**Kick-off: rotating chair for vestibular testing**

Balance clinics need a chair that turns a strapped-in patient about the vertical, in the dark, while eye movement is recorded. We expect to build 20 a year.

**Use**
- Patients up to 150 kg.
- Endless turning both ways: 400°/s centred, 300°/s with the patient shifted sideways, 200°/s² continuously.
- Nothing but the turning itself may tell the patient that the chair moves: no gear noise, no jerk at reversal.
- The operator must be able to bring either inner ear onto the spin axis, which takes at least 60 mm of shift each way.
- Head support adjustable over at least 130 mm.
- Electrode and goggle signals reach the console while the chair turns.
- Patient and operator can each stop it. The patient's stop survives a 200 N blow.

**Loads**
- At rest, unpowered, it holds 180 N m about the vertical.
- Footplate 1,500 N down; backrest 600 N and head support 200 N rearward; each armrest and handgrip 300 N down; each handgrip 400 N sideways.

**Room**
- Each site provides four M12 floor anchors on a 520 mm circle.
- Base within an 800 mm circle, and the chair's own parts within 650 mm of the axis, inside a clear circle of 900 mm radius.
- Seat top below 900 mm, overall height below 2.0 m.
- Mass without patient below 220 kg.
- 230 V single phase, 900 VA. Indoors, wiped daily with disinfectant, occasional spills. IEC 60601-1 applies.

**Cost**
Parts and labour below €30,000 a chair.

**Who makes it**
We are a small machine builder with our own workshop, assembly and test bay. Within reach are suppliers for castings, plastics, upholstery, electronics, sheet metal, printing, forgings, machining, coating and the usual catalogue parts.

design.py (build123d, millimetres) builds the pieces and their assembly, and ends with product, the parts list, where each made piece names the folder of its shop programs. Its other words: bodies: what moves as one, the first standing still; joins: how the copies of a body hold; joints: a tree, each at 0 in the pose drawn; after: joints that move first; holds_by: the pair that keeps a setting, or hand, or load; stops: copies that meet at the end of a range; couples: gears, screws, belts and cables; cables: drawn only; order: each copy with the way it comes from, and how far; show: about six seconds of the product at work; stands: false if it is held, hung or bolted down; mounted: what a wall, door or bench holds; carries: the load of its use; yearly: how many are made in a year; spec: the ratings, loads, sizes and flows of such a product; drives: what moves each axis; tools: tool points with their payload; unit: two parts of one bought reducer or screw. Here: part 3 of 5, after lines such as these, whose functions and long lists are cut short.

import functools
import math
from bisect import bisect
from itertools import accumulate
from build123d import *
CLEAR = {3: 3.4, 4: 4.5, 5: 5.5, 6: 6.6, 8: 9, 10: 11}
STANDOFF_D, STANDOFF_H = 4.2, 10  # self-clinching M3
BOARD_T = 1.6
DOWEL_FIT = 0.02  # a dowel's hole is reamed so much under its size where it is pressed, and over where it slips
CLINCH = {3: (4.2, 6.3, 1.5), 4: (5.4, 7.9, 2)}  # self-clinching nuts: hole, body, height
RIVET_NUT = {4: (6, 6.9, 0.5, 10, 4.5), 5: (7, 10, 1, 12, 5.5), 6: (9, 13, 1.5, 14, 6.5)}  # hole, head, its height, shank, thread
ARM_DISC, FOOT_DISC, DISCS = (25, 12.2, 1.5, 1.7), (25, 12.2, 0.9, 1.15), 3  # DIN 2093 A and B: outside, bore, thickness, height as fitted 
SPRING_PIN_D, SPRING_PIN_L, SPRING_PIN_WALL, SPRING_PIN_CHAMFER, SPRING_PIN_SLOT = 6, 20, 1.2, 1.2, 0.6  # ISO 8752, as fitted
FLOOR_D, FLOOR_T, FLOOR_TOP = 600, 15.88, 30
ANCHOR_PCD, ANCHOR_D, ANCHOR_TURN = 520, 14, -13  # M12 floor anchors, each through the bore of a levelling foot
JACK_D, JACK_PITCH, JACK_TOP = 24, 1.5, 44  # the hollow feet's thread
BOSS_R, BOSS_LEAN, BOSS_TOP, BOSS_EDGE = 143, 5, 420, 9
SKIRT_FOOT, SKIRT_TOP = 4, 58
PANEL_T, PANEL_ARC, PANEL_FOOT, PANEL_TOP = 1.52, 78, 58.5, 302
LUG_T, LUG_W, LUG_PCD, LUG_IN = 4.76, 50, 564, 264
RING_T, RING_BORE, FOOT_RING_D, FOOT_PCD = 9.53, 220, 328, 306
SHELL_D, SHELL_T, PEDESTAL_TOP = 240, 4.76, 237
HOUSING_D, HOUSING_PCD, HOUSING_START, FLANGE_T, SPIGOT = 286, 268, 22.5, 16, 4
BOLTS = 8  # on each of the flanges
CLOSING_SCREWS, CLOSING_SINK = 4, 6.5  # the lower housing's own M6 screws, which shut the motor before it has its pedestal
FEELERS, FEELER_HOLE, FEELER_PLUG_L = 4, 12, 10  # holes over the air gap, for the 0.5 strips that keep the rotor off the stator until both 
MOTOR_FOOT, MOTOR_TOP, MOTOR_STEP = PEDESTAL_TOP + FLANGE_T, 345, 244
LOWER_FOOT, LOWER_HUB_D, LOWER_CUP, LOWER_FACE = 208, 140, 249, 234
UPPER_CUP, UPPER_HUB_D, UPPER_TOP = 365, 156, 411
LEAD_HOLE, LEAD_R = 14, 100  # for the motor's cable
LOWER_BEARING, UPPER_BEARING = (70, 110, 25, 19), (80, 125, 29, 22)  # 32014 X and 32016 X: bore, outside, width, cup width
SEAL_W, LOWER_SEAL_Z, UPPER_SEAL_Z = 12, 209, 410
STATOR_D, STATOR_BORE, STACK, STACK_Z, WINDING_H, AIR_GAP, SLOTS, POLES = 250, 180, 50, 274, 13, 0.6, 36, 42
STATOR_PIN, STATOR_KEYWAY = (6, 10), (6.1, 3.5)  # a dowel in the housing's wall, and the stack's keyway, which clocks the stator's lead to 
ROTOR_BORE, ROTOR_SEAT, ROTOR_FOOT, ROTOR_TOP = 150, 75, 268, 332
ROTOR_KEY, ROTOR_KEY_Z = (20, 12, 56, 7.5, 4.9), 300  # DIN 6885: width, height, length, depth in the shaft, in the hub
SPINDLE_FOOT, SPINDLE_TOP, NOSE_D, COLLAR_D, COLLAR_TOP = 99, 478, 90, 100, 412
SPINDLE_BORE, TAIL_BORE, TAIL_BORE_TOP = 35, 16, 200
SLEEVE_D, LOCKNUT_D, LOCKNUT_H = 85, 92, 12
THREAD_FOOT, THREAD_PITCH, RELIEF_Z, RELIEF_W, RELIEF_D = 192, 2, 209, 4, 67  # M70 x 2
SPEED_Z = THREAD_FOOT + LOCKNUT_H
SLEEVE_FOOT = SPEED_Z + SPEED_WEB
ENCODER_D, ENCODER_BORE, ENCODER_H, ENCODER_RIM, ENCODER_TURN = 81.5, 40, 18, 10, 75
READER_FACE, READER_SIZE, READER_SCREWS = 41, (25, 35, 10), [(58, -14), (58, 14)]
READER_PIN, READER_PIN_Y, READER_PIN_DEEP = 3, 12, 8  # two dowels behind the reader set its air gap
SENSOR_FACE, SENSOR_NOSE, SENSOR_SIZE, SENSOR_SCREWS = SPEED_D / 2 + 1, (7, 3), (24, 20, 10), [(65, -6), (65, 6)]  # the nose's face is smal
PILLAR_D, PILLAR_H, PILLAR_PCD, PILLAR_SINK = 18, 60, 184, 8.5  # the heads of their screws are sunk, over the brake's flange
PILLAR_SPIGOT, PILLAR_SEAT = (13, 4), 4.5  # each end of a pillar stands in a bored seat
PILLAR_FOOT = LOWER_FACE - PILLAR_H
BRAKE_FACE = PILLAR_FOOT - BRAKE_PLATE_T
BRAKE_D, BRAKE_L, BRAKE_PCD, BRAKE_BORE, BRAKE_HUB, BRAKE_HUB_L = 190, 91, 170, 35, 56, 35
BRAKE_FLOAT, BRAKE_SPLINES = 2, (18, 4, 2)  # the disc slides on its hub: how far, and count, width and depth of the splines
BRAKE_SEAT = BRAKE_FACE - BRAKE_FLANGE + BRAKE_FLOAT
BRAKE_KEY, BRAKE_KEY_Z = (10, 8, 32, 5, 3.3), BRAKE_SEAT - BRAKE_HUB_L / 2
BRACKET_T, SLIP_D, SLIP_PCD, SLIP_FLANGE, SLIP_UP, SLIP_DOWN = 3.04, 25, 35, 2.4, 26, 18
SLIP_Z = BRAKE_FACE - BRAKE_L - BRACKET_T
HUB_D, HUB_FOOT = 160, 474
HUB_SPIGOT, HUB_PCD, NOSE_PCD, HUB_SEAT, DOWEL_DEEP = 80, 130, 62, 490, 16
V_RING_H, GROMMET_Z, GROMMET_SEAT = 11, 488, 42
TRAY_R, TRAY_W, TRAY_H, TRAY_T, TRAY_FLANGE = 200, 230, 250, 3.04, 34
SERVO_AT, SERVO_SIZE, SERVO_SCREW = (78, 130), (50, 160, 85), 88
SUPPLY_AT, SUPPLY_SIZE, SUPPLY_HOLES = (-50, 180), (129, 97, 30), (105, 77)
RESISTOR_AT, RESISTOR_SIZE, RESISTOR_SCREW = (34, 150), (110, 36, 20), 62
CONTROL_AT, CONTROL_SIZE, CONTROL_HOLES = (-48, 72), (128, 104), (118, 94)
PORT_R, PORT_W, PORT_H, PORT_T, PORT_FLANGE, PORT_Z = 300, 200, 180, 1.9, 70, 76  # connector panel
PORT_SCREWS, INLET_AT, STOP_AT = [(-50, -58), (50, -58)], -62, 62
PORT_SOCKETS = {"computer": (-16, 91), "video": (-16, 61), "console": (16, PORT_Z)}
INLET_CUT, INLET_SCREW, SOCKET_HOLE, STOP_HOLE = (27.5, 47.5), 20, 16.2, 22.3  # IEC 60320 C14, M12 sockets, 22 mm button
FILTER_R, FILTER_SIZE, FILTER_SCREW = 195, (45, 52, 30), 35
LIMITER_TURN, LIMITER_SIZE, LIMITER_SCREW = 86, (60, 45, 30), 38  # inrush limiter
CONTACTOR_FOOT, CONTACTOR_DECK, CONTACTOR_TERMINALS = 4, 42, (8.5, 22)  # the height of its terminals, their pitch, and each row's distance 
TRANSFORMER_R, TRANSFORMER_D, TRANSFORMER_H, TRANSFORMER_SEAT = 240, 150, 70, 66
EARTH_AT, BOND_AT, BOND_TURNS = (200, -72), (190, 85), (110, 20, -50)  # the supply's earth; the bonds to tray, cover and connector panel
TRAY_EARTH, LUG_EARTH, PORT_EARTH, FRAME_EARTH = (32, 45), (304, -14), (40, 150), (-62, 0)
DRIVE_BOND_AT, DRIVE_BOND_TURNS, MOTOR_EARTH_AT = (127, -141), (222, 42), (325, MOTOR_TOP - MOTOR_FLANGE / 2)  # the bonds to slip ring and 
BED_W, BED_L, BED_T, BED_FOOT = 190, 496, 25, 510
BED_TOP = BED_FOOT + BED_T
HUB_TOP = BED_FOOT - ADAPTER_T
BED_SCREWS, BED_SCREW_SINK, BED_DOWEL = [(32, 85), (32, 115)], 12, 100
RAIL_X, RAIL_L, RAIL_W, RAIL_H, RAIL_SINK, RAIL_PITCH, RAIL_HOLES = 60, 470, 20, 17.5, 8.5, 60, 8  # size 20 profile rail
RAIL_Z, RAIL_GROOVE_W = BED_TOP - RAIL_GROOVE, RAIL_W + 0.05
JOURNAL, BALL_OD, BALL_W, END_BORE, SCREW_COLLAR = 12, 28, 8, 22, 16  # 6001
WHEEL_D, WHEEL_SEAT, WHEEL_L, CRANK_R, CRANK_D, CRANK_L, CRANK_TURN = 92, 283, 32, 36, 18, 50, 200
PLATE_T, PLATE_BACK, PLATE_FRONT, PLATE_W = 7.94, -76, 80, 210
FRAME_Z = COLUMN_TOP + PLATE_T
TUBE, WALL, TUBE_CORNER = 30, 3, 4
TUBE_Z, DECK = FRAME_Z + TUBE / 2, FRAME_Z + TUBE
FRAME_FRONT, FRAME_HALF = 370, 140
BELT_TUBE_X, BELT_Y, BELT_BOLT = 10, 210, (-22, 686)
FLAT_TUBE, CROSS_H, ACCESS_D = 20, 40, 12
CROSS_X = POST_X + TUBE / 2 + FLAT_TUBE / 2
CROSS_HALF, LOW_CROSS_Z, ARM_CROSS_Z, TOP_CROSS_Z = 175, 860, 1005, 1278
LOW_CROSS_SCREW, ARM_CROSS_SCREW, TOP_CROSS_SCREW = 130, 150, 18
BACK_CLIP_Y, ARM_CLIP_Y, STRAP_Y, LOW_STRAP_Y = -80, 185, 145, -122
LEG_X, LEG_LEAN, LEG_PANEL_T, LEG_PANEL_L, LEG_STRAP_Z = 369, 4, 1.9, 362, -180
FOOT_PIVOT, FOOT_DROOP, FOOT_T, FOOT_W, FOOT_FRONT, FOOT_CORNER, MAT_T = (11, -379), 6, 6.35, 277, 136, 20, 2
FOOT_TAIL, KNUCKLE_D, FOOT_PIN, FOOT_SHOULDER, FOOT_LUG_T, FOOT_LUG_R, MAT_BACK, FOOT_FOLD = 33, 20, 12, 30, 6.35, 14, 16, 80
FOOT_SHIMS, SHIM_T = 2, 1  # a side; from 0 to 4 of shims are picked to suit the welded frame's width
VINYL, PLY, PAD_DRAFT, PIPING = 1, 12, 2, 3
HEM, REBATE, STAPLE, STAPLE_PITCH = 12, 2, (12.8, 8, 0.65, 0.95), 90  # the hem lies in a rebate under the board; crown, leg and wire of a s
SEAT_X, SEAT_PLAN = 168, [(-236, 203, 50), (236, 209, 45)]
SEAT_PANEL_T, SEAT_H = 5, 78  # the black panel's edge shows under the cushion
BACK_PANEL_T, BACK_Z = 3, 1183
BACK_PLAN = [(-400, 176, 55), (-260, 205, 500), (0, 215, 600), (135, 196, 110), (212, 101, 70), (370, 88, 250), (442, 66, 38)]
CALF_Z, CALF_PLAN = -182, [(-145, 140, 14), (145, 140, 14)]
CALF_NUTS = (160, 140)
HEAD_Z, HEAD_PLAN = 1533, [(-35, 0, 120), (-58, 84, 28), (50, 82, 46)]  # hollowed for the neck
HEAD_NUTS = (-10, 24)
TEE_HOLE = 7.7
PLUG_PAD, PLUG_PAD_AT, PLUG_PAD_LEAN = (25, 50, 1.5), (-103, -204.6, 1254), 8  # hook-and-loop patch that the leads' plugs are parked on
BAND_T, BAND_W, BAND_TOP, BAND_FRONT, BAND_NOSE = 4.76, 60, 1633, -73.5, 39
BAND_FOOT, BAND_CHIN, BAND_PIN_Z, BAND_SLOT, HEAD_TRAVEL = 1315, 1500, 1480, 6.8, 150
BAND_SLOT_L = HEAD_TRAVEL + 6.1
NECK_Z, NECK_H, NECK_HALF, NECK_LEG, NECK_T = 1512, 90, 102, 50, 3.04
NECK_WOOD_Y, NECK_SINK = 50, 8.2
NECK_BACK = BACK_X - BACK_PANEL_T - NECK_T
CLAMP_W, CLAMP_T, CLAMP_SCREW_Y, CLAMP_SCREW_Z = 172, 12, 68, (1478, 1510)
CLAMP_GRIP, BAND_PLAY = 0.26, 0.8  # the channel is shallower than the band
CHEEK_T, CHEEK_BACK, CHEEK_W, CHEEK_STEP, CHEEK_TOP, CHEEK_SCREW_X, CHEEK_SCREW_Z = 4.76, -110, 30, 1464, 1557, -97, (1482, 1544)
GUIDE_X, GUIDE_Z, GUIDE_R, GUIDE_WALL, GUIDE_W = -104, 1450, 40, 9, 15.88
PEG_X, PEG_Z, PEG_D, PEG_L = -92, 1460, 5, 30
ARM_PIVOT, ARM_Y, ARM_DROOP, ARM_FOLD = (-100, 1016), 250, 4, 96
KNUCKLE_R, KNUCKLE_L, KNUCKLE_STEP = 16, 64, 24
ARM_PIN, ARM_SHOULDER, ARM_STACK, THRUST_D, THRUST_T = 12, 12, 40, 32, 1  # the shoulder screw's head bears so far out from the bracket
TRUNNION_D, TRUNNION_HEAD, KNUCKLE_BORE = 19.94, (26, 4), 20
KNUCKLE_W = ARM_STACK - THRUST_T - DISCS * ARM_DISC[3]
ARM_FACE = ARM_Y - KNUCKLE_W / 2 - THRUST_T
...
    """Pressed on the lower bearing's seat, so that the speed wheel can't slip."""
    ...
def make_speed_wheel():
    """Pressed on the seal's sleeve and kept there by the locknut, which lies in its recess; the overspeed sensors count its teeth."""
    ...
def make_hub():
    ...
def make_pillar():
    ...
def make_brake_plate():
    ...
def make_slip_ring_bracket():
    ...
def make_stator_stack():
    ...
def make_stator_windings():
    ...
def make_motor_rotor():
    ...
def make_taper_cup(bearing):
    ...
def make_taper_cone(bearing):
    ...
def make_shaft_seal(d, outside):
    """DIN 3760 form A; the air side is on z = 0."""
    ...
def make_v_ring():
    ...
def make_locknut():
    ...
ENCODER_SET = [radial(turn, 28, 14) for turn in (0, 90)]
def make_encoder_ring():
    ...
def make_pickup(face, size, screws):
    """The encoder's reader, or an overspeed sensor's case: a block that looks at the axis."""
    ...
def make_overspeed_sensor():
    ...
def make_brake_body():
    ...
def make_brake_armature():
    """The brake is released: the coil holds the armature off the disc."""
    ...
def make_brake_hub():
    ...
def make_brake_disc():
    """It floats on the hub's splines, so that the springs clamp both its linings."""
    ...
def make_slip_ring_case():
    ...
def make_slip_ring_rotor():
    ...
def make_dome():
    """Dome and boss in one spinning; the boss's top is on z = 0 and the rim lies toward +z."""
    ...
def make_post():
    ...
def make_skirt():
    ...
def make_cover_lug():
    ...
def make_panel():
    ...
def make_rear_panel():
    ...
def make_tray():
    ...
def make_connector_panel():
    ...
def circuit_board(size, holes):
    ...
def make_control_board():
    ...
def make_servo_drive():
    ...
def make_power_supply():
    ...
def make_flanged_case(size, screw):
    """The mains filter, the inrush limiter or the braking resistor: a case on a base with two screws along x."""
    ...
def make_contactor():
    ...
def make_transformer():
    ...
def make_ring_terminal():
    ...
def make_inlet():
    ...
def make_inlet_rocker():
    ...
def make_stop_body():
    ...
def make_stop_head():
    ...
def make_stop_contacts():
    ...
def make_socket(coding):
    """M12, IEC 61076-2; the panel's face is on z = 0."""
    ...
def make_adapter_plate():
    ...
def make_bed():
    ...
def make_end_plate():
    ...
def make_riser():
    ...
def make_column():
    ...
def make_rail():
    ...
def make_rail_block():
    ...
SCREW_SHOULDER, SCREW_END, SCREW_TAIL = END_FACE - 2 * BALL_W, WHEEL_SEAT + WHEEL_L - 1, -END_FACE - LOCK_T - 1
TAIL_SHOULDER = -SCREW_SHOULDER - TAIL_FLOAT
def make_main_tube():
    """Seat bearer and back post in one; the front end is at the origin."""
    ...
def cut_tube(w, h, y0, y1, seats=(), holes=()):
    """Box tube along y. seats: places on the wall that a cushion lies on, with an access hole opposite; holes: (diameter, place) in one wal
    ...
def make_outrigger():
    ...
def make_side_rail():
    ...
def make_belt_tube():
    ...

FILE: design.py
def make_belt_lug():
    """The belt's bolt is at the origin."""
    front, low, high = BELT_TUBE_X + TUBE / 2 + 5 - BELT_BOLT[0], FRAME_Z - 5 - BELT_BOLT[1], DECK - BELT_BOLT[1]
    with BuildPart() as lug:
        extrude(figure((-16, low, 12), (front, low, 3), (front, high, 3), (-16, high, 12)), PLATE_T)
        Hole(CLEAR[10] / 2)
    return lug.part


def cross_tube(half, screw, holes):
    return cut_tube(FLAT_TUBE, CROSS_H, -half, half, [Pos(FLAT_TUBE / 2, side * screw) * FORWARD for side in SIDES], [(d, Pos(-FLAT_TUBE / 2, y, z) * BACKWARD) for d, y, z in holes])


def make_low_cross_tube():
    return cross_tube(CROSS_HALF, LOW_CROSS_SCREW, [(RIVET_NUT[4][0], BACK_CLIP_Y, 0)])


def make_arm_cross_tube():
    return cross_tube(ARM_FACE - ARM_BRACKET_T, ARM_CROSS_SCREW, [(RIVET_NUT[4][0], ARM_CLIP_Y, 0), (RIVET_NUT[6][0], LOW_STRAP_Y, 0)])


def make_top_cross_tube():
    return cross_tube(CROSS_HALF, TOP_CROSS_SCREW, [(RIVET_NUT[6][0], STRAP_Y, 0), *[(3, AMP_Y + hole.position.X, hole.position.Y) for hole in grid(AMP_MOUNT)]])


HANGER_SLOPE = LEG_LEAN + FOOT_DROOP
HANGER_END = FOOT_PIVOT[1] + (FOOT_PIVOT[0] * sin(HANGER_SLOPE) - KNUCKLE_D / 2) / cos(HANGER_SLOPE)


def hanger(side):
    """Along z; its top lies under the front tube, and its foot is the footplate's stop."""
    ends = [(x, z - (x - TUBE / 2) * tan(slope)) for z, slope, way in ((0, LEG_LEAN, 1), (HANGER_END, HANGER_SLOPE, -1)) for x in (way * TUBE, -way * TUBE)]
    with BuildPart() as tube:
        extrude(box_section(TUBE, TUBE, Plane.XY.offset(10)), HANGER_END - 20)
        extrude(figure(*ends, plane=Plane.XZ), TUBE, both=True, mode=Mode.INTERSECT)
        with Locations(Pos((TUBE - FLAT_TUBE) / 2, side * TUBE / 2, LEG_STRAP_Z) * OUTWARD[side]):  # the strap's nut sits near the front
            drilled(RIVET_NUT[5][0], WALL)
    return tube.part


def make_right_hanger():
    return hanger(-1)


def make_left_hanger():
    return hanger(1)


def make_leg_panel():
    half = FRAME_HALF - 2
    with BuildPart() as panel:
        extrude(figure((-LEG_PANEL_L - CALF_Z, -half, 3), (-1 - CALF_Z, -half, 3), (-1 - CALF_Z, half, 3), (-LEG_PANEL_L - CALF_Z, half, 3)), -LEG_PANEL_T)
        with Locations(*grid(CALF_NUTS)):
            Hole(CLEAR[6] / 2)
    return panel.part


def make_foot_lug():
    """The footplate's pivot is at the origin."""
    back, r = 4 - FLAT_TUBE - FOOT_PIVOT[0], FOOT_LUG_R
    with BuildPart() as lug:
        extrude(figure((back, -5, 3), (-r, -5, 3), (4 - r, -r, 6), (r, -r, r - 1), (r, 9, 9), (-r, 40, 4), (back, 40, 3)), FOOT_LUG_T)
        Hole(FOOT_PIN / 2 + 0.15)
    return lug.part


def make_footplate():
    with BuildPart() as plate:
        extrude(figure((-FOOT_TAIL, -FOOT_W / 2, 3), (FOOT_FRONT, -FOOT_W / 2, FOOT_CORNER), (FOOT_FRONT, FOOT_W / 2, FOOT_CORNER), (-FOOT_TAIL, FOOT_W / 2, 3)), -FOOT_T)
    return plate.part


def make_foot_mat():
    half, front = FOOT_W / 2 - 2, FOOT_FRONT - 2
    with BuildPart() as mat:
        extrude(figure((MAT_BACK, -half, 2), (front, -half, FOOT_CORNER - 2), (front, half, FOOT_CORNER - 2), (MAT_BACK, half, 2)), MAT_T)
    return mat.part


HINGE_SEAT = FRAME_HALF + FOOT_LUG_T + DISCS * FOOT_DISC[3] + FOOT_SHIMS * SHIM_T - FOOT_SHOULDER
HINGE_BORE = FOOT_PIN + DOWEL_FIT


def make_hinge_bar():
    """The pivots' shoulders are sunk in its ends and bear the patient's weight; their threads only hold them in."""
    with BuildPart() as bar:
        Cylinder(KNUCKLE_D / 2, FOOT_W)
        for end in (Location(), FLIP):
            with Locations(end * Pos(0, 0, FOOT_W / 2)):
                countersunk(HINGE_BORE, HINGE_BORE + 0.8, FOOT_W / 2 - HINGE_SEAT)
            with Locations(end * Pos(0, 0, HINGE_SEAT)):
                tapped(10, 19)
    return bar.part


# ---------------------------------------------------------------- cushions
def between(rows, at):
    k = min(max(bisect([r[0] for r in rows], at) - 1, 0), len(rows) - 2)
    (a, p), (b, q) = rows[k], rows[k + 1]
    return p + (q - p) * (at - a) / (b - a)


CUSHIONS = {  # plan, height over the plan, radius of the top edge, tee nuts
    "seat": (SEAT_PLAN, lambda x, y: SEAT_H - 10 * (x / 240) ** 2 - 6 * (y / 215) ** 2, 14, SEAT_NUTS),
    "back": (BACK_PLAN, lambda x, y: 38 + 33 * math.exp(-((x + 170) / 430) ** 2) + 34 * y ** 4 / (y ** 4 + 170 ** 4), 14, BACK_NUTS + CLAMP_NUTS),
    "calf": (CALF_PLAN, lambda x, y: 40 - 1 * (x / 145) ** 2 - 1 * (y / 140) ** 2, 7, grid(CALF_NUTS)),
    "head": (HEAD_PLAN, lambda x, y: 49 - 5 * (x / 50) ** 2 + 10 * (y / 84) ** 2, 18, [Pos(x, 0) for x in HEAD_NUTS])}


def outline(plan, inset=0):
    with BuildSketch() as sketch:
        add(figure(*[(x, -y, r) for x, y, r in plan if y], *plan[::-1]))
        if inset:
            offset(amount=-inset)
    return sketch.face()


@functools.cache
def pad_spots(name):
    """Points round a cushion's plan, each with the way inward, and the run from the first to each, and at last all the way round."""
    edges = outline(CUSHIONS[name][0]).outer_wire().order_edges()
    spots = [(e @ (k / n), e % (k / n)) for e in edges for n in [max(round(e.length / 30), 4 if e.geom_type == GeomType.CIRCLE else 1)] for k in range(n)]
    if name == "head":  # its skin closes in the hollow for the neck
        first = min(range(len(spots)), key=lambda k: abs(spots[k][0].Y) + spots[k][0].X)
        spots = spots[first:] + spots[:first]
    way = math.copysign(1, sum(p.cross(t).Z for p, t in spots))
    return [(p, Vector(-t.Y, t.X) * way) for p, t in spots], [0, *accumulate((a[0] - b[0]).length for a, b in zip(spots, spots[1:] + spots[:1]))]


def pad_curve(name, points):
    return Wire([Edge.make_spline(points, periodic=True, parameters=pad_spots(name)[1])])


def pad_rim(name, inset, turn):
    """Points of a cushion's rounded edge, so many degrees above its side."""
    _, height, edge, _ = CUSHIONS[name]
    flat = [p + n * (tan(PAD_DRAFT) * (height(p.X, p.Y) - edge - PLY) + edge - (edge - inset) * cos(turn)) for p, n in pad_spots(name)[0]]
    return [Vector(p.X, p.Y, height(p.X, p.Y) - edge + (edge - inset) * sin(turn)) for p in flat]


def pad_skin(name, inset, floor):
    """A cushion's foot line, and its side, edge and crown, inset from the cover's face."""
    height = CUSHIONS[name][1]
    foot = pad_curve(name, [p + n * (inset + tan(PAD_DRAFT) * (floor - PLY)) + Vector(0, 0, floor) for p, n in pad_spots(name)[0]])
    rims = [pad_curve(name, pad_rim(name, inset, 22.5 * k)) for k in range(5)]
    top = pad_rim(name, inset, 90)
    crown = [pad_curve(name, [Vector(p.X * s, p.Y * s, height(p.X * s, p.Y * s) - inset) for p in top]) for s in (1, 0.88, 0.76, 0.64, 0.52, 0.4, 0.28, 0.16)]
    slope = height(0.5, 0) - height(-0.5, 0)
    crown.append(pad_curve(name, [Vector(p.X * 0.04, p.Y * 0.04, height(0, 0) + slope * p.X * 0.04 - inset) for p in top]))
    return foot, [*Shell.make_loft([foot, rims[0]], ruled=True).faces(), *Shell.make_loft(rims).faces(), *Shell.make_loft(crown).faces(), Face(crown[-1])]


def pad(name, inset, floor):
    foot, faces = pad_skin(name, inset, floor)
    return Solid(Shell([Face(foot), *faces]))


def make_foam(name):
    shape = pad(name, VINYL, PLY)
    with BuildPart() as foam:
        add(shape)
    return foam.part


def hem_line(name, z):
    """The hem's cut edge at that height; the knife leans 45 degrees."""
    return pad_curve(name, [p + n * (HEM + REBATE - VINYL - z) + Vector(0, 0, z) for p, n in pad_spots(name)[0]])


def make_cover(name):
    """Drawn over the foam; its hem is turned under the board and stapled there."""
    (a, outer), (b, inner) = pad_skin(name, 0, REBATE - VINYL), pad_skin(name, VINYL, REBATE)
    c, d = hem_line(name, REBATE - VINYL), hem_line(name, REBATE)
    with BuildPart() as cover:
        add(Solid(Shell([*outer, *inner, Face(a, [c]), Face(b, [d]), *Shell.make_loft([c, d], ruled=True).faces()])))
    return cover.part


def make_staple():
    """The underside of its crown is on z = 0."""
    crown, leg, thick, wide = STAPLE
    with BuildPart() as staple:
        with Locations((0, 0, thick)):
            Box(crown, wide, leg, align=HIGH)
        Box(crown - 2 * thick, wide, leg, align=HIGH, mode=Mode.SUBTRACT)
    return staple.part


@functools.cache
def staples(name):
    """Their places along the hem. Every third staple is drawn"""
    line = outline(CUSHIONS[name][0], HEM / 2).outer_wire()
    count = round(line.length / STAPLE_PITCH)
    return [Plane(line @ (k / count) + Vector(0, 0, REBATE - VINYL), x_dir=line % (k / count), z_dir=(0, 0, -1)).location for k in range(count)]


def make_piping(name):
    seam = list(zip(pad_rim(name, 0.3 - PIPING / 2, 22.5), pad_spots(name)[0]))
    lines = [pad_curve(name, [p + (n * cos(turn) + Vector(0, 0, sin(turn))) * (PIPING / 2) for p, (_, n) in seam]) for turn in range(0, 361, 45)]
    with BuildPart() as piping:
        add(Solid(Shell([*Shell.make_loft(lines[:5]).faces(), *Shell.make_loft(lines[4:]).faces()])))
    return piping.part


def make_board(name):
    plan, _, _, nuts = CUSHIONS[name]
    with BuildPart() as board:
        extrude(outline(plan, HEM + 0.5), REBATE)
        extrude(Pos(0, 0, REBATE) * outline(plan, VINYL), PLY - REBATE)
        with Locations(*nuts):
            Hole(TEE_HOLE / 2)
        if name == "back":
            with Locations(*NECK_WOOD):
                Hole(3 / 2)
    return board.part


def make_plug_pad():
    with BuildPart() as patch:
        with BuildSketch():
            RectangleRounded(*PLUG_PAD[:2], 4)
        extrude(amount=PLUG_PAD[2])
    return patch.part


def make_seat_panel():
    with BuildPart() as panel:
        extrude(outline(SEAT_PLAN), -SEAT_PANEL_T)
        with Locations(*SEAT_NUTS):
            Hole(CLEAR[6] / 2)
    return panel.part


def make_back_panel():
    with BuildPart() as panel:
        extrude(outline(BACK_PLAN), -BACK_PANEL_T)
        with Locations(*BACK_NUTS, *CLAMP_NUTS):
            Hole(CLEAR[6] / 2)
        with Locations(*NECK_WOOD):
            Hole(CLEAR[4] / 2)
    return panel.part


# ---------------------------------------------------------------- headrest and neck
def make_neck_bracket():
    """Its back face is on z = 0, and the legs reach round the backrest's neck."""
    place = Pos(BACK_Z - NECK_Z, 0)
    with BuildPart() as bracket:
        extrude(strip(NECK_T, (-NECK_HALF, NECK_LEG), (-NECK_HALF, 0, NECK_T), (NECK_HALF, 0, NECK_T), (NECK_HALF, NECK_LEG), plane=Plane.YZ), NECK_H / 2, both=True)
        with Locations(*[place * hole for hole in CLAMP_NUTS]):
            Hole(CLEAR[6] / 2)
        with Locations(*[place * hole * FLIP for hole in NECK_WOOD]):
            countersunk(CLEAR[4], NECK_SINK, NECK_T)
        with Locations(*[Pos(z - NECK_Z, 0, CHEEK_SCREW_X - NECK_BACK) * TO_RIGHT for z in CHEEK_SCREW_Z]):
            Hole(CLINCH[4][0] / 2)
    return bracket.part


def make_cheek_plate():
    """The middle of the lead guide is at the origin."""
    back, front, step, top = CHEEK_BACK - GUIDE_X, CHEEK_BACK + CHEEK_W - GUIDE_X, CHEEK_STEP - GUIDE_Z, CHEEK_TOP - GUIDE_Z
    with BuildPart() as plate:
        extrude(figure((-GUIDE_R, -GUIDE_R, GUIDE_R), (front, -GUIDE_R, 3), (front, top, 2), (back, top, 2), (back, step, 4), (-GUIDE_R, step, 4)), CHEEK_T)
        with Locations((PEG_X - GUIDE_X, PEG_Z - GUIDE_Z)):
            Hole((PEG_D - DOWEL_FIT) / 2)
        with Locations(*[(CHEEK_SCREW_X - GUIDE_X, z - GUIDE_Z) for z in CHEEK_SCREW_Z]):
            Hole(CLEAR[4] / 2)
        with Locations(*GUIDE_HOLES):
            Hole(3 / 2)
    return plate.part


def make_lead_guide():
    """A quarter ring that cradles the electrode leads."""
    with BuildPart() as guide:
        revolve(band(GUIDE_R - GUIDE_WALL, GUIDE_R, 0, GUIDE_W, 180), Axis.Z, 90)
        with Locations(*GUIDE_HOLES):
            Hole(CLEAR[3] / 2)
    return guide.part


def make_headrest_band():
    """The inside of its rear leg is on x = 0, the inside of its top on z = 0."""
    span = BAND_FRONT - NECK_BACK
    with BuildPart() as part:
        extrude(strip(BAND_T, (0, BAND_FOOT - BAND_TOP), (0, 0, BAND_T), (span, 0, BAND_NOSE), (span, BAND_CHIN - BAND_TOP), plane=Plane.XZ), BAND_W / 2, both=True)
        with BuildSketch(Plane.YZ), Locations((0, BAND_PIN_Z - HEAD_TRAVEL / 2 - BAND_TOP)):
            SlotOverall(BAND_SLOT_L, BAND_SLOT, rotation=90)
        extrude(amount=-BAND_T, mode=Mode.SUBTRACT)
        with Locations(*[Pos(0, 0, HEAD_Z + x - BAND_TOP) * FORWARD for x in HEAD_NUTS]):
            Hole(CLEAR[6] / 2)  # the rear holes let the driver through
    return part.part


def make_headrest_clamp():
    with BuildPart() as clamp:
        with BuildSketch():
            RectangleRounded(CLAMP_W, NECK_H, 3)
        extrude(amount=CLAMP_T)
        Box(BAND_W + BAND_PLAY, NECK_H, BAND_T - CLAMP_GRIP, align=LOW, mode=Mode.SUBTRACT)
        with Locations(*CLAMP_HOLES):
            Hole(CLEAR[6] / 2)
        with Locations((0, BAND_PIN_Z - NECK_Z)):
            Hole((6 - DOWEL_FIT) / 2)
    return clamp.part


# ---------------------------------------------------------------- armrests and hand device
def make_arm_bracket():
    """The arm's pivot is at the origin."""
    with BuildPart() as bracket:
        extrude(figure(*[(x - ARM_PIVOT[0], z - ARM_PIVOT[1], r) for x, z, r in ARM_BRACKET]), ARM_BRACKET_T)
        Hole(KNUCKLE_BORE / 2)
        with Locations(*ARM_STOP_HOLES):
            Hole(8 / 2)
    return bracket.part

def make_arm_trunnion():
    """Welded round its head, inside the bracket, whose outer face is on z = 0. It carries the arm; the shoulder screw in its end only squeezes the springs."""
    foot, top = -ARM_BRACKET_T - TRUNNION_HEAD[1], ARM_STACK - ARM_SHOULDER
    with BuildPart() as pin:
        revolve(stepped(foot, [(TRUNNION_HEAD[0], -ARM_BRACKET_T), (TRUNNION_D, top)]), Axis.Z)
        with Locations((0, 0, top - foot)):
            tapped(10, 19)
    return pin.part


def make_arm_knuckle():
    r = KNUCKLE_R
    with BuildPart() as knuckle:
        with BuildSketch(Plane.XZ):
            Circle(r)
            Polygon((0, -r), (KNUCKLE_L, -r), (KNUCKLE_L, ARM_UNDER), (KNUCKLE_STEP, ARM_UNDER), (KNUCKLE_STEP, r), (0, r), align=None)
            Circle(KNUCKLE_BORE / 2, mode=Mode.SUBTRACT)
        extrude(amount=KNUCKLE_W / 2, both=True)
        with Locations(*[Pos(x, 0, -r) * FLIP for x in ARM_BAR_SCREWS]):
            counterbored(8, 11, 2 * r)
        with Locations(*ARM_BAR_PINS):
            Hole(SPRING_PIN_D / 2)
    return knuckle.part


def make_arm_bar():
    z = ARM_UNDER + ARM_BAR_T / 2
    with BuildPart() as bar:
        with BuildLine() as path:
            run = Line((KNUCKLE_STEP, 0, z), (ARM_KINK_AT, 0, z))
            kink = TangentArc(run @ 1, TIP.position, tangent=(1, 0, 0))
            Line(kink @ 1, (TIP * Pos(ARM_TIP, 0, 0)).position)
        with BuildSketch(Plane.YZ.offset(KNUCKLE_STEP)), Locations((0, z)):
            Rectangle(ARM_BAR_W, ARM_BAR_T)
        sweep(path=path.line)
        fillet(bar.faces().sort_by(Axis.X)[-1].edges().sort_by(SortBy.LENGTH)[:2], ARM_TIP_R)
        for d, places in ((8, [Pos(x, 0) for x in ARM_BAR_SCREWS]), (SPRING_PIN_D, ARM_BAR_PINS), (CLEAR[5], [Pos(ARM_PAD_X + x, 0) for x in ARM_PAD_SCREWS]), (6, [HAND_KNOB]),
                          (CLEAR[8], [TIP * Pos(HANDLE_AT, 0)])):
            with Locations(*places):
                Hole(d / 2)
    return bar.part


def make_pad_plate():
    with BuildPart() as plate:
        with BuildSketch():
            with Locations((PAD_PLATE_AHEAD, 0)):
                RectangleRounded(*PAD_PLATE[:2], 6)
            with Locations(*[(x, 0) for x in ARM_PAD_SCREWS]):
                Circle(5 / 2, mode=Mode.SUBTRACT)
        extrude(amount=PAD_PLATE[2])
    return plate.part


def make_arm_pad():
    """Self-skinning foam; the bar lies in a channel, and the plate in a pocket above it."""
    length, w, h = ARM_PAD
    with BuildPart() as part:
        with BuildSketch():
            RectangleRounded(length, w, 6)
        extrude(amount=h, taper=PAD_DRAFT)
        fillet(part.faces().sort_by(Axis.Z)[-1].edges(), 4)
        with BuildSketch():
            Rectangle(length + 2, ARM_BAR_W + 1)
        extrude(amount=ARM_PAD_SKIRT, taper=PAD_DRAFT, mode=Mode.SUBTRACT)
        with BuildSketch(Plane.XY.offset(ARM_PAD_SKIRT)), Locations((PAD_PLATE_AHEAD, 0)):
            RectangleRounded(PAD_PLATE[0] + 0.6, PAD_PLATE[1] + 0.6, 6.3)
        extrude(amount=PAD_PLATE[2], taper=PAD_DRAFT, mode=Mode.SUBTRACT)
    return part.part


def make_handle():
    with BuildPart() as handle:
        revolve(figure((0, 0), (HANDLE_FOOT_D / 2, 0), (HANDLE_FOOT_D / 2, HANDLE_STEM), (HANDLE_FOOT_D / 2 + HANDLE_STEP, HANDLE_STEM + HANDLE_STEP), (HANDLE_TOP_D / 2, HANDLE_L - 2),
                       (HANDLE_TOP_D / 2 - 2, HANDLE_L), (0, HANDLE_L), plane=Plane.XZ), Axis.Z)
        with Locations(FLIP):
            tapped(8, 23)
    return handle.part


HAND_BOX_HOLES = [Pos(0, side * HAND_BOX_SCREW) for side in SIDES]
HAND_CAP_HOLES = [Pos(side * HAND_CAP_SCREW, 0) for side in SIDES]


def make_hand_block():
    """The box lies on z = 0; the arm bar lies in the channel of its +y face."""
    thick, length, h = HAND_BLOCK
    with BuildPart() as block:
        with Locations((-HAND_BOX[0] / 2, -h / 2, 0)):
            Box(length, h + HAND_LIP, thick, align=(Align.MIN, Align.MIN, Align.MAX))
        fillet(block.edges().filter_by(Axis.Z), HAND_BLOCK_CORNER)
        with Locations((ARM_Y - HAND_Y, h / 2, 0)):
            Box(HAND_CHANNEL, HAND_LIP, thick, align=(Align.CENTER, Align.MIN, Align.MAX), mode=Mode.SUBTRACT)
        Hole(HAND_CABLE / 2)
        with Locations(*HAND_BOX_HOLES):
            tapped(4, 10)
        with Locations(Pos(ARM_Y - HAND_Y, 0, -thick / 2) * TO_LEFT):
            Hole(CLEAR[6] / 2)
    return block.part


def make_hand_box():
    w, h, length = HAND_BOX
    with BuildPart() as box:
        with BuildSketch():
            RectangleRounded(w, h, 2)
        extrude(amount=length)
        with BuildSketch(Plane.XY.offset(HAND_FLOOR)):
            RectangleRounded(*HAND_POCKET, HAND_CORNER)
        extrude(amount=length, mode=Mode.SUBTRACT)
        Hole(HAND_CABLE / 2)
        with Locations(*HAND_BOX_HOLES):
            Hole(CLEAR[4] / 2)
        with Locations((0, 0, length)), Locations(*HAND_CAP_HOLES):
            tapped(3, 8)
    return box.part


def make_hand_cap():
    with BuildPart() as cap:
        with BuildSketch():
            RectangleRounded(*HAND_BOX[:2], 2)
        extrude(amount=HAND_CAP)
        with Locations(*HAND_CAP_HOLES):
            Hole(CLEAR[3] / 2)
        Hole(HAND_BUTTON / 2)
    return cap.part


def make_button_body():
    with BuildPart() as body:
        revolve(figure((0, -28), (7, -28), (7, -12), (HAND_BUTTON / 2, -12), (HAND_BUTTON / 2, 0), (11.5, 0), (11.5, 1.5), (0, 1.5), plane=Plane.XZ), Axis.Z)
    return body.part


def make_button_cap():
    with BuildPart() as cap:
        revolve(figure((0, 1.5), (11, 1.5), (11, 6, 2.5), (0, 6), plane=Plane.XZ), Axis.Z)
    return cap.part


# ---------------------------------------------------------------- electrode amplifier
def make_amplifier_tray():
    t = AMP_T
    half, end, wall = AMP_SIZE[0] / 2 - t, AMP_SIZE[1] / 2, AMP_SIZE[2] - t - 0.2
    with BuildPart() as tray:
        extrude(strip(t, (-end, wall), (-end, 0, t), (end, 0, t), (end, wall), plane=Plane.YZ), half - 0.2, both=True)
        fillet(tray.edges().filter_by(Axis.Y).group_by(Axis.Z)[-1], 2)
        Box(2 * half, 2 * (end - 3 * t), t, align=LOW, mode=Mode.SUBTRACT)
        extrude(strip(t, (-half, AMP_TAB_H), (-half, 0, t), (half, 0, t), (half, AMP_TAB_H), plane=Plane.XZ), end - 3 * t, both=True)
        with Locations(*[Pos(side * (half - t / 2), 0, 3 * t) for side in SIDES]):
            Box(t, 2 * (end - t - 0.3), AMP_TAB_H - 3 * t, align=LOW)  # the sides close the corners
        with Locations(*corners(half, end)):
            Box(6 * t, 6 * t, 6 * t, mode=Mode.SUBTRACT)  # reliefs where the bends meet
        for d, place in zip((PATIENT_HOLE, *3 * [SOCKET_HOLE], SMALL_HOLE), AMP_SOCKETS):
            with Locations(place):
                drilled(d, t)
        with Locations(*AMP_LID_HOLES):
            drilled(CLINCH[3][0], 2 * t)
        with Locations(*grid(AMP_HOLES, t)):
            drilled(STANDOFF_D, t)
        with Locations(*grid(AMP_MOUNT, t)):
            drilled(CLEAR[3], t)
    return tray.part


def make_amplifier_lid():
    w, length, h = AMP_SIZE
    with BuildPart() as lid:
        extrude(strip(AMP_T, (w / 2, AMP_SEAM), (w / 2, h, AMP_T), (-w / 2, h, AMP_T), (-w / 2, AMP_SEAM), plane=Plane.XZ), length / 2, both=True)
        with Locations(*AMP_LID_HOLES):
            drilled(CLEAR[3], AMP_T)
    return lid.part


def make_amplifier_board():
    return circuit_board(AMP_BOARD, AMP_HOLES)


def make_electrode():
    with BuildPart() as clip:
        revolve(figure((0, 0), (2.2, 0), (2.6, -8), (6, -11, 3), (6, -19, 4), (0, -19), plane=Plane.XZ), Axis.Z)
    return clip.part


def make_lead_plug(w, thick, length):
    with BuildPart() as plug:
        with Locations((0, 0, -10)):
            Box(w, thick, length - 10, align=HIGH)
        fillet(plug.edges(), thick / 4)
        Cone(thick / 2 - 0.5, thick / 4 + 0.5, 11, align=HIGH)
    return plug.part


# ---------------------------------------------------------------- belts
def web_planes(rows, eye=None):
    """Planes across the webbing, 15 apart along it. One that hangs on a screw starts in line with that screw's eye."""
    points = [Vector(row[:3]) for row in rows]
    first, last = points[1] - points[0], points[-1] - points[-2]
    if eye is not None:
        first = points[0] - (eye * Pos(0, 0, WEB_T / 2)).position
    line = Edge.make_spline(points, [first.normalized(), last.normalized()])
    run = [0, *accumulate((b - a).length for a, b in zip(points, points[1:]))]
    count = round(line.length / 15)
    planes = []
    for k in range(count + 1):
        way, across = line % (k / count), Vector(*[between([(s, row[i]) for s, row in zip(run, rows)], run[-1] * k / count) for i in (3, 4, 5)])
        planes.append(Plane(line @ (k / count), x_dir=across - way * way.dot(across), z_dir=way))
    return planes


def make_webbing(rows, eye=None, hole=0):
    """A length of webbing; with an eye, it starts with a flat end that a screw goes through."""
    planes = web_planes(rows, eye)
    if eye is not None:
        planes = [planes[0].offset(-15 * k) for k in range(round((eye.position - planes[0].origin).length / 15) + 1, 0, -1)] + planes
    with BuildPart() as web:
        for plane in planes:
            with BuildSketch(plane):
                Rectangle(WEB_W, WEB_T)
        loft()
        if eye is not None:
            with Locations(eye):
                Cylinder(hole / 2, 4 * WEB_T, mode=Mode.SUBTRACT)
    return web.part


def doubled(rows, eye, length, side):
    """Rows of the webbing's free end, which is turned back at its tip and lies on that side of it."""
    planes = web_planes(rows, eye)[::-1][:round(length / 15) + 1]
    return [(*(plane.origin + plane.y_dir * side * (WEB_T + WEB_GAP * min(k / 2, 1))), *plane.x_dir) for k, plane in enumerate(planes)]


def make_strap_tongue():
    """The webbing's fold meets its face z = 0."""
    with BuildPart() as tongue:
        extrude(figure((-27, 0, 2), (27, 0, 2), (27, 10, 3), (10, 18), (10, 36, 5), (-10, 36, 5), (-10, 18), (-27, 10, 3), plane=Plane.XZ), 1.5, both=True)
        with Locations((0, 0, 28)):
            Box(10, 3, 7, mode=Mode.SUBTRACT)
    return tongue.part


def make_strap_buckle():
    """The webbing's end meets its face z = 0."""
    with BuildPart() as buckle:
        Box(WEB_W + 6, 12, 45, align=LOW)
        fillet(buckle.edges().filter_by(Axis.Y), 6)
        with Locations((0, 0, 45)):
            Box(21, 3.6, 20, align=HIGH, mode=Mode.SUBTRACT)  # takes the tongue
        with Locations((0, 6, 22)):
            Box(28, 1.6, 22)  # release button
    return buckle.part


def make_adjuster():
    """A three-bar slide round both layers of the webbing, which run along z."""
    with BuildPart() as slide:
        Box(WEB_W + 10, 12, 44)
        fillet(slide.edges().filter_by(Axis.Y), 8)
        Box(WEB_W + 1, 4.6, 44, mode=Mode.SUBTRACT)
        with Locations((0, 0, -9), (0, 0, 9)):
            Box(WEB_W + 1, 12, 9, mode=Mode.SUBTRACT)
    return slide.part


def make_tongue():
    """The webbing's ends meet its face z = 0."""
    with BuildPart() as tongue:
        Box(WEB_W + 14, 22, 20, align=LOW)
        fillet(tongue.edges().filter_by(Axis.X).group_by(Axis.Z)[-1], 6)
        extrude(figure((-20, 20), (20, 20), (11, 28), (11, 44, 5), (-11, 44, 5), (-11, 28), plane=Plane.XZ), 1.5, both=True)
        with Locations((0, 0, 35)):
            Box(11, 3, 8, mode=Mode.SUBTRACT)
    return tongue.part


def make_buckle():
    """The bolt is on z; the stalk rises along y."""
    with BuildPart() as buckle:
        with BuildSketch(), Locations((0, 20)):
            SlotCenterToCenter(40, 26, rotation=90)
        extrude(amount=3)
        for y, w, h in ((30, 28, 14), (55, 46, 28), (120, 50, 32)):
            with BuildSketch(Plane.XZ.offset(-y)), Locations((0, h / 2)):
                RectangleRounded(w, h, 5)
        loft(ruled=True)
        Hole(CLEAR[10] / 2)
        with Locations((0, 120, 7)):
            Box(26, 50, 4, mode=Mode.SUBTRACT)  # takes the tongue
    return buckle.part


def make_buckle_button():
    with BuildPart() as button:
        with Locations((0, 120, 22)):
            Box(44, 7, 18, align=(Align.CENTER, Align.MIN, Align.CENTER))
        fillet(button.edges().filter_by(Axis.Y), 4)
        fillet(button.faces().sort_by(Axis.Y)[-1].edges(), 2)
    return button.part


# ---------------------------------------------------------------- places of the small parts
CUSHION_AT = {"seat": SEAT, "back": BACK, "calf": CALF, "head": HEAD}
DRUM_PANELS = [BASE * Rot(0, 0, turn) * Pos(0, 0, PANEL_FOOT) for turn in PANEL_TURNS]
READER = DRIVE * Rot(0, 0, READER_TURN) * Pos(0, 0, PILLAR_FOOT)
SENSORS = [DRIVE * Rot(0, 0, turn) * Pos(0, 0, LOWER_FOOT) * FLIP for turn in SENSOR_TURNS]
ENCODER = DRIVE * Rot(0, 0, ENCODER_TURN) * Pos(0, 0, THREAD_FOOT - ENCODER_H)
SERVO, SUPPLY, RESISTOR = TRAY * Pos(*SERVO_AT), TRAY * Pos(*SUPPLY_AT), TRAY * Pos(*RESISTOR_AT, -TRAY_T) * Rot(0, 0, 90) * FLIP
INLET, STOP, EARTH = PORT * Pos(INLET_AT, PORT_Z), PORT * Pos(STOP_AT, PORT_Z), REAR * Pos(*EARTH_AT, FLOOR_TOP) * Rot(0, 0, -90)
BONDS = [REAR * Pos(*BOND_AT, FLOOR_TOP + 0.8 * k) * Rot(0, 0, turn) for k, turn in enumerate(BOND_TURNS)]
EARTH_STUDS = [TRAY * Pos(*TRAY_EARTH) * Rot(0, 0, -90), BASE * Rot(0, 0, 180) * Pos(*LUG_EARTH, FLOOR_TOP + LUG_T) * Rot(0, 0, -90), PORT * Pos(*PORT_EARTH, -PORT_T) * FLIP * Rot(0, 0, 90)]
CHAIR_EARTH = Pos(*FRAME_EARTH, FRAME_Z) * Rot(0, 0, 180)
DRIVE_BONDS = [DRIVE * Pos(*DRIVE_BOND_AT, FLOOR_TOP + 0.8 * k) * Rot(0, 0, turn) for k, turn in enumerate(DRIVE_BOND_TURNS)]
MOTOR_EARTH = DRIVE * radial(MOTOR_EARTH_AT[0], HOUSING_D / 2, MOTOR_EARTH_AT[1]) * Rot(0, 0, -90)
BED_BONDS = [BED_EARTH * Pos(0, 0, 0.8 * k) * Rot(0, 0, turn) for k, turn in enumerate((180, 0))]
PORT_SOCKET_AT = {name: PORT * Pos(*at) for name, at in PORT_SOCKETS.items()}
AMP_PORTS = dict(zip(AMP_PLUGS, [AMP * place for place in AMP_SOCKETS]))
TIE_AT = [Plane(at, x_dir=(-1, 0, 0), z_dir=along).location for at, along in TIES]
BALL_BEARINGS = [SCREW * Pos(0, 0, z) for z in (SCREW_SHOULDER, SCREW_SHOULDER + BALL_W, TAIL_SHOULDER - BALL_W)]
WHEEL = SCREW * Pos(0, 0, WHEEL_SEAT)
FOOT_PIVOTS = [FOOT * Pos(0, side * HINGE_SEAT, 0) * OUTWARD[side] for side in SIDES]
ARM_PIVOTS = [Pos(ARM_PIVOT[0], side * ARM_FACE, ARM_PIVOT[1]) * OUTWARD[side] for side in SIDES]
FOOT_DISCS = [pivot * place for pivot in FOOT_PIVOTS for place in disc_stack(FOOT_DISC, FOOT_SHOULDER - FOOT_SHIMS * SHIM_T)]
ARM_DISCS = [pivot * place for pivot in ARM_PIVOTS for place in disc_stack(ARM_DISC, ARM_STACK)]
CHEEK_NUTS = [Pos(CHEEK_SCREW_X, side * (NECK_HALF - NECK_T), z) * OUTWARD[-side] for side in SIDES for z in CHEEK_SCREW_Z]
LID_NUTS = [AMP * hole * Pos(0, 0, -2 * AMP_T) * FLIP for hole in AMP_LID_HOLES]
GUIDE = Pos(GUIDE_X, -NECK_HALF - CHEEK_T, GUIDE_Z) * TO_RIGHT
AMP_CARD = AMP * Pos(0, 0, STANDOFF_H)
LAP_EYE = Pos(BELT_BOLT[0], BELT_Y, BELT_BOLT[1]) * TO_LEFT
STRAP_EYES = [Pos(CROSS_X - FLAT_TUBE / 2 - RIVET_NUT[6][2], y, z) * BACKWARD for y, z in ((STRAP_Y, TOP_CROSS_Z), (LOW_STRAP_Y, ARM_CROSS_Z))]
LEG_EYES = [place * OUTWARD[side] for place, side in zip(LEG_STRAPS, SIDES)]
TONGUE = web_planes(LAP_BELT, LAP_EYE)[-1].location * Pos(0, 4, 0)
SHOULDER_PLANES = web_planes(SHOULDER_STRAP, STRAP_EYES[0])
ADJUSTER, STRAP_TONGUE = [SHOULDER_PLANES[k].location * Pos(0, (WEB_T + WEB_GAP) / 2, 0) for k in (-4, -1)]
STRAP_BUCKLE = web_planes(LOW_STRAP, STRAP_EYES[1])[-1].location
ELECTRODES = [Pos(-38, -119, 1211), Pos(-38, -106, 1205), Pos(-38, -111, 1178)]
EARTH_PLUG = Pos(-44, -140, 1230) * Rot(0, -12, 0)
DATA_PLUGS = [Pos(-57, -221, 1332) * Rot(0, 30, 0), Pos(-60, -226, 1252) * Rot(0, 10, 0)]
CAMERA_PLUG, GREEN_PLUG = Pos(-100, -203, 1316) * Rot(-PLUG_PAD_LEAN, 0, 0), Pos(-168, -174, 1232)


def flat(x, side, y, z, thick):
    """Place of an upright plate whose inner face is at side * y; its own y points up."""
    return Pos(x, side * y + thick * (side > 0), z) * TO_RIGHT


if __name__ == "__main__":
    cap, button, sunk, dowel = make_cap_screw, make_button_screw, make_sunk_screw, make_dowel
    levelling_foot, post, cover_lug, panel, pillar, windings = make_levelling_foot(), make_post(), make_cover_lug(), make_panel(), make_pillar(), make_stator_windings()
    standoff, socket, socket_nut, tee_nut, p_clip = annulus(3, STANDOFF_D, STANDOFF_H), make_socket("A8"), make_nut(16, 19, 3), make_tee_nut(), make_p_clip()
    end_plate, rail, rail_block, riser, column = make_end_plate(), make_rail(), make_rail_block(), make_riser(), make_column()
    inner_ring, outer_ring = annulus(JOURNAL, 17.1, BALL_W), annulus(17.3, BALL_OD, BALL_W, 0.3)
    main_tube, outrigger, side_rail, belt_tube, belt_lug, foot_lug = make_main_tube(), make_outrigger(), make_side_rail(), make_belt_tube(), make_belt_lug(), make_foot_lug()
    arm_bracket, arm_knuckle, arm_bar, pad_plate, arm_pad, handle = make_arm_bracket(), make_arm_knuckle(), make_arm_bar(), make_pad_plate(), make_arm_pad(), make_handle()
    cheek_plate, thumb_screw, post_plug, cross_plug = make_cheek_plate(), make_thumb_screw(6, 30, 20, 15), make_tube_plug(TUBE, TUBE), make_tube_plug(FLAT_TUBE, CROSS_H)
    electrode, data_plug, staple, shim, trunnion = make_electrode(), make_lead_plug(20, 11, 52), make_staple(), annulus(FOOT_PIN, 18, SHIM_T), make_arm_trunnion()
    terminal, lock_washer, nut_m5, foot_disc, arm_disc = make_ring_terminal(), annulus(5.3, 10, 0.6), make_nut(5, 8, 4.7), make_disc_spring(FOOT_DISC), make_disc_spring(ARM_DISC)
    sensor, feeler_plug, spring_pin = make_overspeed_sensor(), make_blanking_plug(FEELER_HOLE, FEELER_PLUG_L), make_spring_pin()
    assembly = Compound(children=[
        BASE * Pos(0, 0, FLOOR_TOP) * make_floor_plate(),  # Floor plate-1
        *[BASE * place * levelling_foot for place in ring(ANCHOR_PCD, 4, ANCHOR_TURN)],  # Levelling foot
        *[BASE * place * make_nut(JACK_D, 36, 12) for place in ring(ANCHOR_PCD, 4, ANCHOR_TURN, FLOOR_TOP)],  # Foot locknut
        DRIVE * Pos(0, 0, FLOOR_TOP) * make_foot_ring(),  # Foot ring-1
        DRIVE * Pos(0, 0, FLOOR_TOP + RING_T) * make_pedestal_shell(),  # Pedestal shell-1
        DRIVE * Pos(0, 0, PEDESTAL_TOP - RING_T) * make_top_ring(),  # Top ring-1
        *[DRIVE * place * cap(8, 25) for place in ring(FOOT_PCD, BOLTS, z=FLOOR_TOP + RING_T)],  # Pedestal screw
        DRIVE * Pos(0, 0, LOWER_FOOT) * make_lower_housing(),  # Lower housing-1
        DRIVE * Rot(0, 0, READER_TURN) * Pos(LEAD_R, 0, LOWER_FACE) * FLIP * make_cable_bush(LEAD_HOLE, MOTOR_FOOT + SPIGOT - LOWER_FACE),  # Motor grommet-1
        DRIVE * Pos(0, 0, MOTOR_FOOT) * make_motor_housing(),  # Motor housing-1
        DRIVE * STATOR_PIN_AT * dowel(*STATOR_PIN),  # Stator dowel-1
        DRIVE * Pos(0, 0, MOTOR_TOP - SPIGOT) * make_upper_housing(),  # Upper housing-1
        *[DRIVE * hole * Pos(0, 0, MOTOR_TOP + FLANGE_T) * feeler_plug for hole in FEELER_HOLES],  # Feeler hole plug
        *[DRIVE * hole * Pos(0, 0, PEDESTAL_TOP + CLOSING_SINK) * FLIP * cap(6, 20) for hole in CLOSING_HOLES],  # Closing screw
        *[DRIVE * hole * Pos(0, 0, PEDESTAL_TOP - RING_T) * FLIP * cap(8, 40) for hole in HOUSING_HOLES],  # Lower housing screw
        *[DRIVE * hole * Pos(0, 0, MOTOR_TOP + FLANGE_T) * cap(8, 30) for hole in HOUSING_HOLES],  # Upper housing screw
        DRIVE * Pos(0, 0, STACK_Z) * make_stator_stack(),  # Motor stator-1
        *[DRIVE * place * windings for place in (Pos(0, 0, STACK_Z) * FLIP, Pos(0, 0, STACK_Z + STACK))],  # Motor winding
        Pos(0, 0, STACK_Z) * make_motor_rotor(),  # Motor rotor-1
        Pos(0, 0, ROTOR_FOOT) * make_rotor_hub(),  # Rotor hub-1
        Pos(ROTOR_SEAT / 2 - ROTOR_KEY[3], 0, ROTOR_KEY_Z) * make_key(ROTOR_KEY),  # Rotor key-1
        Pos(0, 0, ROTOR_FOOT) * FLIP * make_circlip(ROTOR_SEAT),  # Rotor circlip-1
        Pos(0, 0, SPINDLE_FOOT) * make_spindle(),  # Spindle-1
        Pos(0, 0, UPPER_CUP) * make_taper_cup(UPPER_BEARING),  # Upper bearing cup-1
        Pos(0, 0, UPPER_CUP) * make_taper_cone(UPPER_BEARING),  # Upper bearing cone-1
        Pos(0, 0, LOWER_CUP) * FLIP * make_taper_cup(LOWER_BEARING),  # Lower bearing cup-1
        Pos(0, 0, LOWER_CUP) * FLIP * make_taper_cone(LOWER_BEARING),  # Lower bearing cone-1
        Pos(0, 0, UPPER_SEAL_Z) * FLIP * make_shaft_seal(COLLAR_D, UPPER_BEARING[1]),  # Upper seal-1
        Pos(0, 0, LOWER_SEAL_Z) * make_shaft_seal(SLEEVE_D, LOWER_BEARING[1]),  # Lower seal-1
        Pos(0, 0, SPEED_Z) * make_seal_sleeve(),  # Seal sleeve-1
        Pos(0, 0, SLEEVE_FOOT) * FLIP * make_speed_wheel(),  # Speed wheel-1
        Pos(0, 0, THREAD_FOOT) * make_locknut(),  # Spindle locknut-1
        *[place * sensor for place in SENSORS],  # Overspeed sensor
        *[place * Pos(*hole, SENSOR_SIZE[2]) * cap(3, 16) for place in SENSORS for hole in SENSOR_SCREWS],  # Sensor screw
        ENCODER * make_encoder_ring(),  # Encoder ring-1
        *[ENCODER * place * Pos(0, 0, -2.01) * make_set_screw(4, 6) for place in ENCODER_SET],  # Encoder set screw
        READER * make_pickup(READER_FACE, READER_SIZE, READER_SCREWS),  # Encoder reader-1
        *[READER * Pos(*hole, READER_SIZE[2]) * cap(3, 16) for hole in READER_SCREWS],  # Reader screw
        *[DRIVE * place * Pos(0, 0, PILLAR_FOOT - READER_PIN_DEEP + 1) * dowel(READER_PIN, 12) for place in READER_PINS],  # Reader dowel
        *[DRIVE * place * Pos(0, 0, PILLAR_FOOT - PILLAR_SPIGOT[1]) * pillar for place in PILLARS],  # Pillar
        DRIVE * Pos(0, 0, BRAKE_FACE) * make_brake_plate(),  # Brake plate-1
        *[DRIVE * place * Pos(0, 0, BRAKE_FACE + PILLAR_SINK) * FLIP * cap(8, 90) for place in PILLARS],  # Pillar screw
        BRAKE * make_brake_body(),  # Brake body-1
        BRAKE * make_brake_armature(),  # Brake armature-1
        Pos(0, 0, BRAKE_SEAT - BRAKE_FLOAT) * FLIP * make_brake_disc(),  # Brake disc-1
        Pos(0, 0, BRAKE_SEAT) * FLIP * make_brake_hub(),  # Brake hub-1
        Pos(BRAKE_BORE / 2 - BRAKE_KEY[3], 0, BRAKE_KEY_Z) * make_key(BRAKE_KEY),  # Brake key-1
        Pos(0, 0, BRAKE_SEAT - BRAKE_HUB_L) * FLIP * make_circlip(BRAKE_BORE),  # Brake circlip-1
        SLIP * make_slip_ring_bracket(),  # Slip ring bracket-1
        *[SLIP * place * FLIP * cap(8, 110) for place in BRAKE_HOLES],  # Brake screw
        SLIP * make_slip_ring_case(),  # Slip ring case-1
        Pos(0, 0, SLIP_Z) * make_slip_ring_rotor(),  # Slip ring rotor-1
        *[SLIP * place * Pos(0, 0, -SLIP_FLANGE) * FLIP * cap(3, 6) for place in SLIP_HOLES],  # Slip ring screw
        TRAY * make_tray(),  # Tray-1
        *[TRAY * foot * cap(6, 16) for foot in TRAY_FEET],  # Tray screw
        SERVO * make_servo_drive(),  # Servo drive-1

        *[TRAY * hole * Pos(0, 0, -TRAY_T) * make_stud(5, 12) for hole in SERVO_HOLES],  # Servo stud
        *[TRAY * hole * Pos(0, 0, 3) * nut_m5 for hole in SERVO_HOLES],  # Servo nut
        SUPPLY * make_power_supply(),  # Power supply-1
        *[SUPPLY * hole * FLIP * button(3, 6) for hole in grid(SUPPLY_HOLES, -TRAY_T)],  # Supply screw
        RESISTOR * make_flanged_case(RESISTOR_SIZE, RESISTOR_SCREW),  # Braking resistor-1
        *[TRAY * hole * FLIP * make_stud(4, 10) for hole in RESISTOR_HOLES],  # Resistor stud
        *[TRAY * hole * Pos(0, 0, -TRAY_T - 1.5) * FLIP * make_nut(4, 7, 3.2) for hole in RESISTOR_HOLES],  # Resistor nut
        *[CONTROL * hole * standoff for hole in grid(CONTROL_HOLES, -STANDOFF_H)],  # Control standoff
        CONTROL * make_control_board(),  # Control board-1
        *[CONTROL * hole * button(3, 6) for hole in grid(CONTROL_HOLES, BOARD_T)],  # Control board screw
        TRANSFORMER * make_transformer(),  # Transformer-1
        TRANSFORMER * Pos(0, 0, TRANSFORMER_SEAT) * cap(8, 80),  # Transformer screw-1
        FILTER * Rot(0, 0, 90) * make_flanged_case(FILTER_SIZE, FILTER_SCREW),  # Mains filter-1
        *[FILTER * hole * Pos(0, 0, 1.5) * cap(4, 10) for hole in FILTER_HOLES],  # Filter screw
        LIMITER * Rot(0, 0, 90) * make_flanged_case(LIMITER_SIZE, LIMITER_SCREW),  # Inrush limiter-1
        *[LIMITER * hole * Pos(0, 0, 1.5) * cap(4, 10) for hole in LIMITER_HOLES],  # Limiter screw
        CONTACTOR * make_contactor(),  # Line contactor-1
        *[CONTACTOR * hole * Pos(0, 0, CONTACTOR_FOOT) * cap(4, 12) for hole in CONTACTOR_HOLES],  # Contactor screw
        *[place * terminal for place in (EARTH, *BONDS, *EARTH_STUDS, CHAIR_EARTH, *DRIVE_BONDS, MOTOR_EARTH, *BED_BONDS)],  # Earth terminal
        *[place * Pos(0, 0, 0.8) * lock_washer for place in (EARTH, BONDS[-1], *EARTH_STUDS, CHAIR_EARTH, DRIVE_BONDS[-1], MOTOR_EARTH, BED_BONDS[-1])],  # Earth lock washer
        *[place * Pos(0, 0, 1.4) * cap(5, 10) for place in (EARTH, BONDS[-1], DRIVE_BONDS[-1], MOTOR_EARTH, BED_BONDS[-1])],  # Earth screw
        CHAIR_EARTH * Pos(0, 0, 1.4) * cap(5, 8),  # Frame earth screw-1
        *[place * Pos(0, 0, -thick) * make_stud(5, 12) for place, thick in zip(EARTH_STUDS, (TRAY_T, LUG_T, PORT_T))],  # Earth stud
        *[place * Pos(0, 0, 1.4) * nut_m5 for place in EARTH_STUDS],  # Earth nut
        PORT * make_connector_panel(),  # Connector panel-1
        *[PORT * foot * cap(6, 16) for foot in PORT_FEET],  # Connector panel screw
        INLET * make_inlet(),  # Mains inlet-1
        INLET * make_inlet_rocker(),  # Mains switch-1
        *[PORT * hole * Pos(0, 0, 3) * sunk(3, 10, 6.72) for hole in INLET_HOLES],  # Inlet screw
        *[PORT * hole * Pos(0, 0, -PORT_T) * FLIP * make_lock_nut(3, 5.5, 2.4, 1.6) for hole in INLET_HOLES],  # Inlet nut
        STOP * make_stop_body(),  # Stop button body-1
        STOP * make_stop_head(),  # Stop button head-1
        STOP * Pos(0, 0, -PORT_T) * FLIP * annulus(22, 29, 6),  # Stop button nut-1
        STOP * Pos(0, 0, -13) * make_stop_contacts(),  # Stop button contacts-1
        PORT_SOCKET_AT["console"] * socket,  # Base socket-1
        PORT_SOCKET_AT["computer"] * make_socket("B5"),  # Computer socket-1
        PORT_SOCKET_AT["video"] * make_socket("X8"),  # Video socket-1
        *[place * Pos(0, 0, -PORT_T) * FLIP * socket_nut for place in PORT_SOCKET_AT.values()],  # Base socket nut
        BASE * Pos(0, 0, BOSS_TOP) * FLIP * make_dome(),  # Dome-1
        *[BASE * place * post for place in ring(0, 4, z=FLOOR_TOP)],  # Post
        BASE * Pos(0, 0, SKIRT_FOOT) * make_skirt(),  # Skirt-1
        *[BASE * place * cover_lug for place in ring(0, 4, z=FLOOR_TOP)],  # Cover lug
        *[BASE * place * annulus(8.4, 16, 1.6) for place in ring(LUG_PCD, 4, z=FLOOR_TOP + LUG_T)],  # Cover washer
        *[BASE * place * cap(8, 20) for place in ring(LUG_PCD, 4, z=FLOOR_TOP + LUG_T + 1.6)],  # Cover screw
        DRUM_PANELS[0] * make_rear_panel(),  # Rear panel-1
        *[place * panel for place in DRUM_PANELS[1:]],  # Panel
        *[place * hole * button(3, 6) for place in DRUM_PANELS for hole in PANEL_HOLES],  # Panel screw
        Pos(0, 0, BOSS_TOP) * make_v_ring(),  # V-ring-1
        Pos(0, 0, HUB_FOOT) * make_hub(),  # Hub-1
        NOSE_DOWEL * Pos(0, 0, SPINDLE_TOP - DOWEL_DEEP + 1) * dowel(8, 30),  # Spindle dowel-1
        *[place * Pos(0, 0, HUB_SEAT) * cap(8, 30) for place in NOSE_HOLES],  # Hub screw
        Pos(0, 0, GROMMET_Z) * make_cable_bush(SPINDLE_BORE, 9),  # Spindle grommet-1
        Pos(0, 0, HUB_TOP - 11) * HUB_DOWEL * dowel(8, 20),  # Hub dowel-1
        Pos(0, 0, BED_FOOT) * make_adapter_plate(),  # Adapter plate-1
        *[place * Pos(0, 0, BED_FOOT - 0.3) * sunk(10, 30, 22.4) for place in HUB_HOLES],  # Adapter screw
        *[place * Pos(0, 0, HUB_TOP + 1) * dowel(8, 24) for place in BED_DOWELS],  # Bed dowel
        Pos(0, 0, BED_FOOT) * make_bed(),  # Bed-1
        *[place * Pos(0, 0, BED_TOP - BED_SCREW_SINK) * cap(8, 25) for place in BED_HOLES],  # Bed screw
        *[Pos(side * RAIL_X, 0, RAIL_Z) * rail for side in SIDES],  # Rail
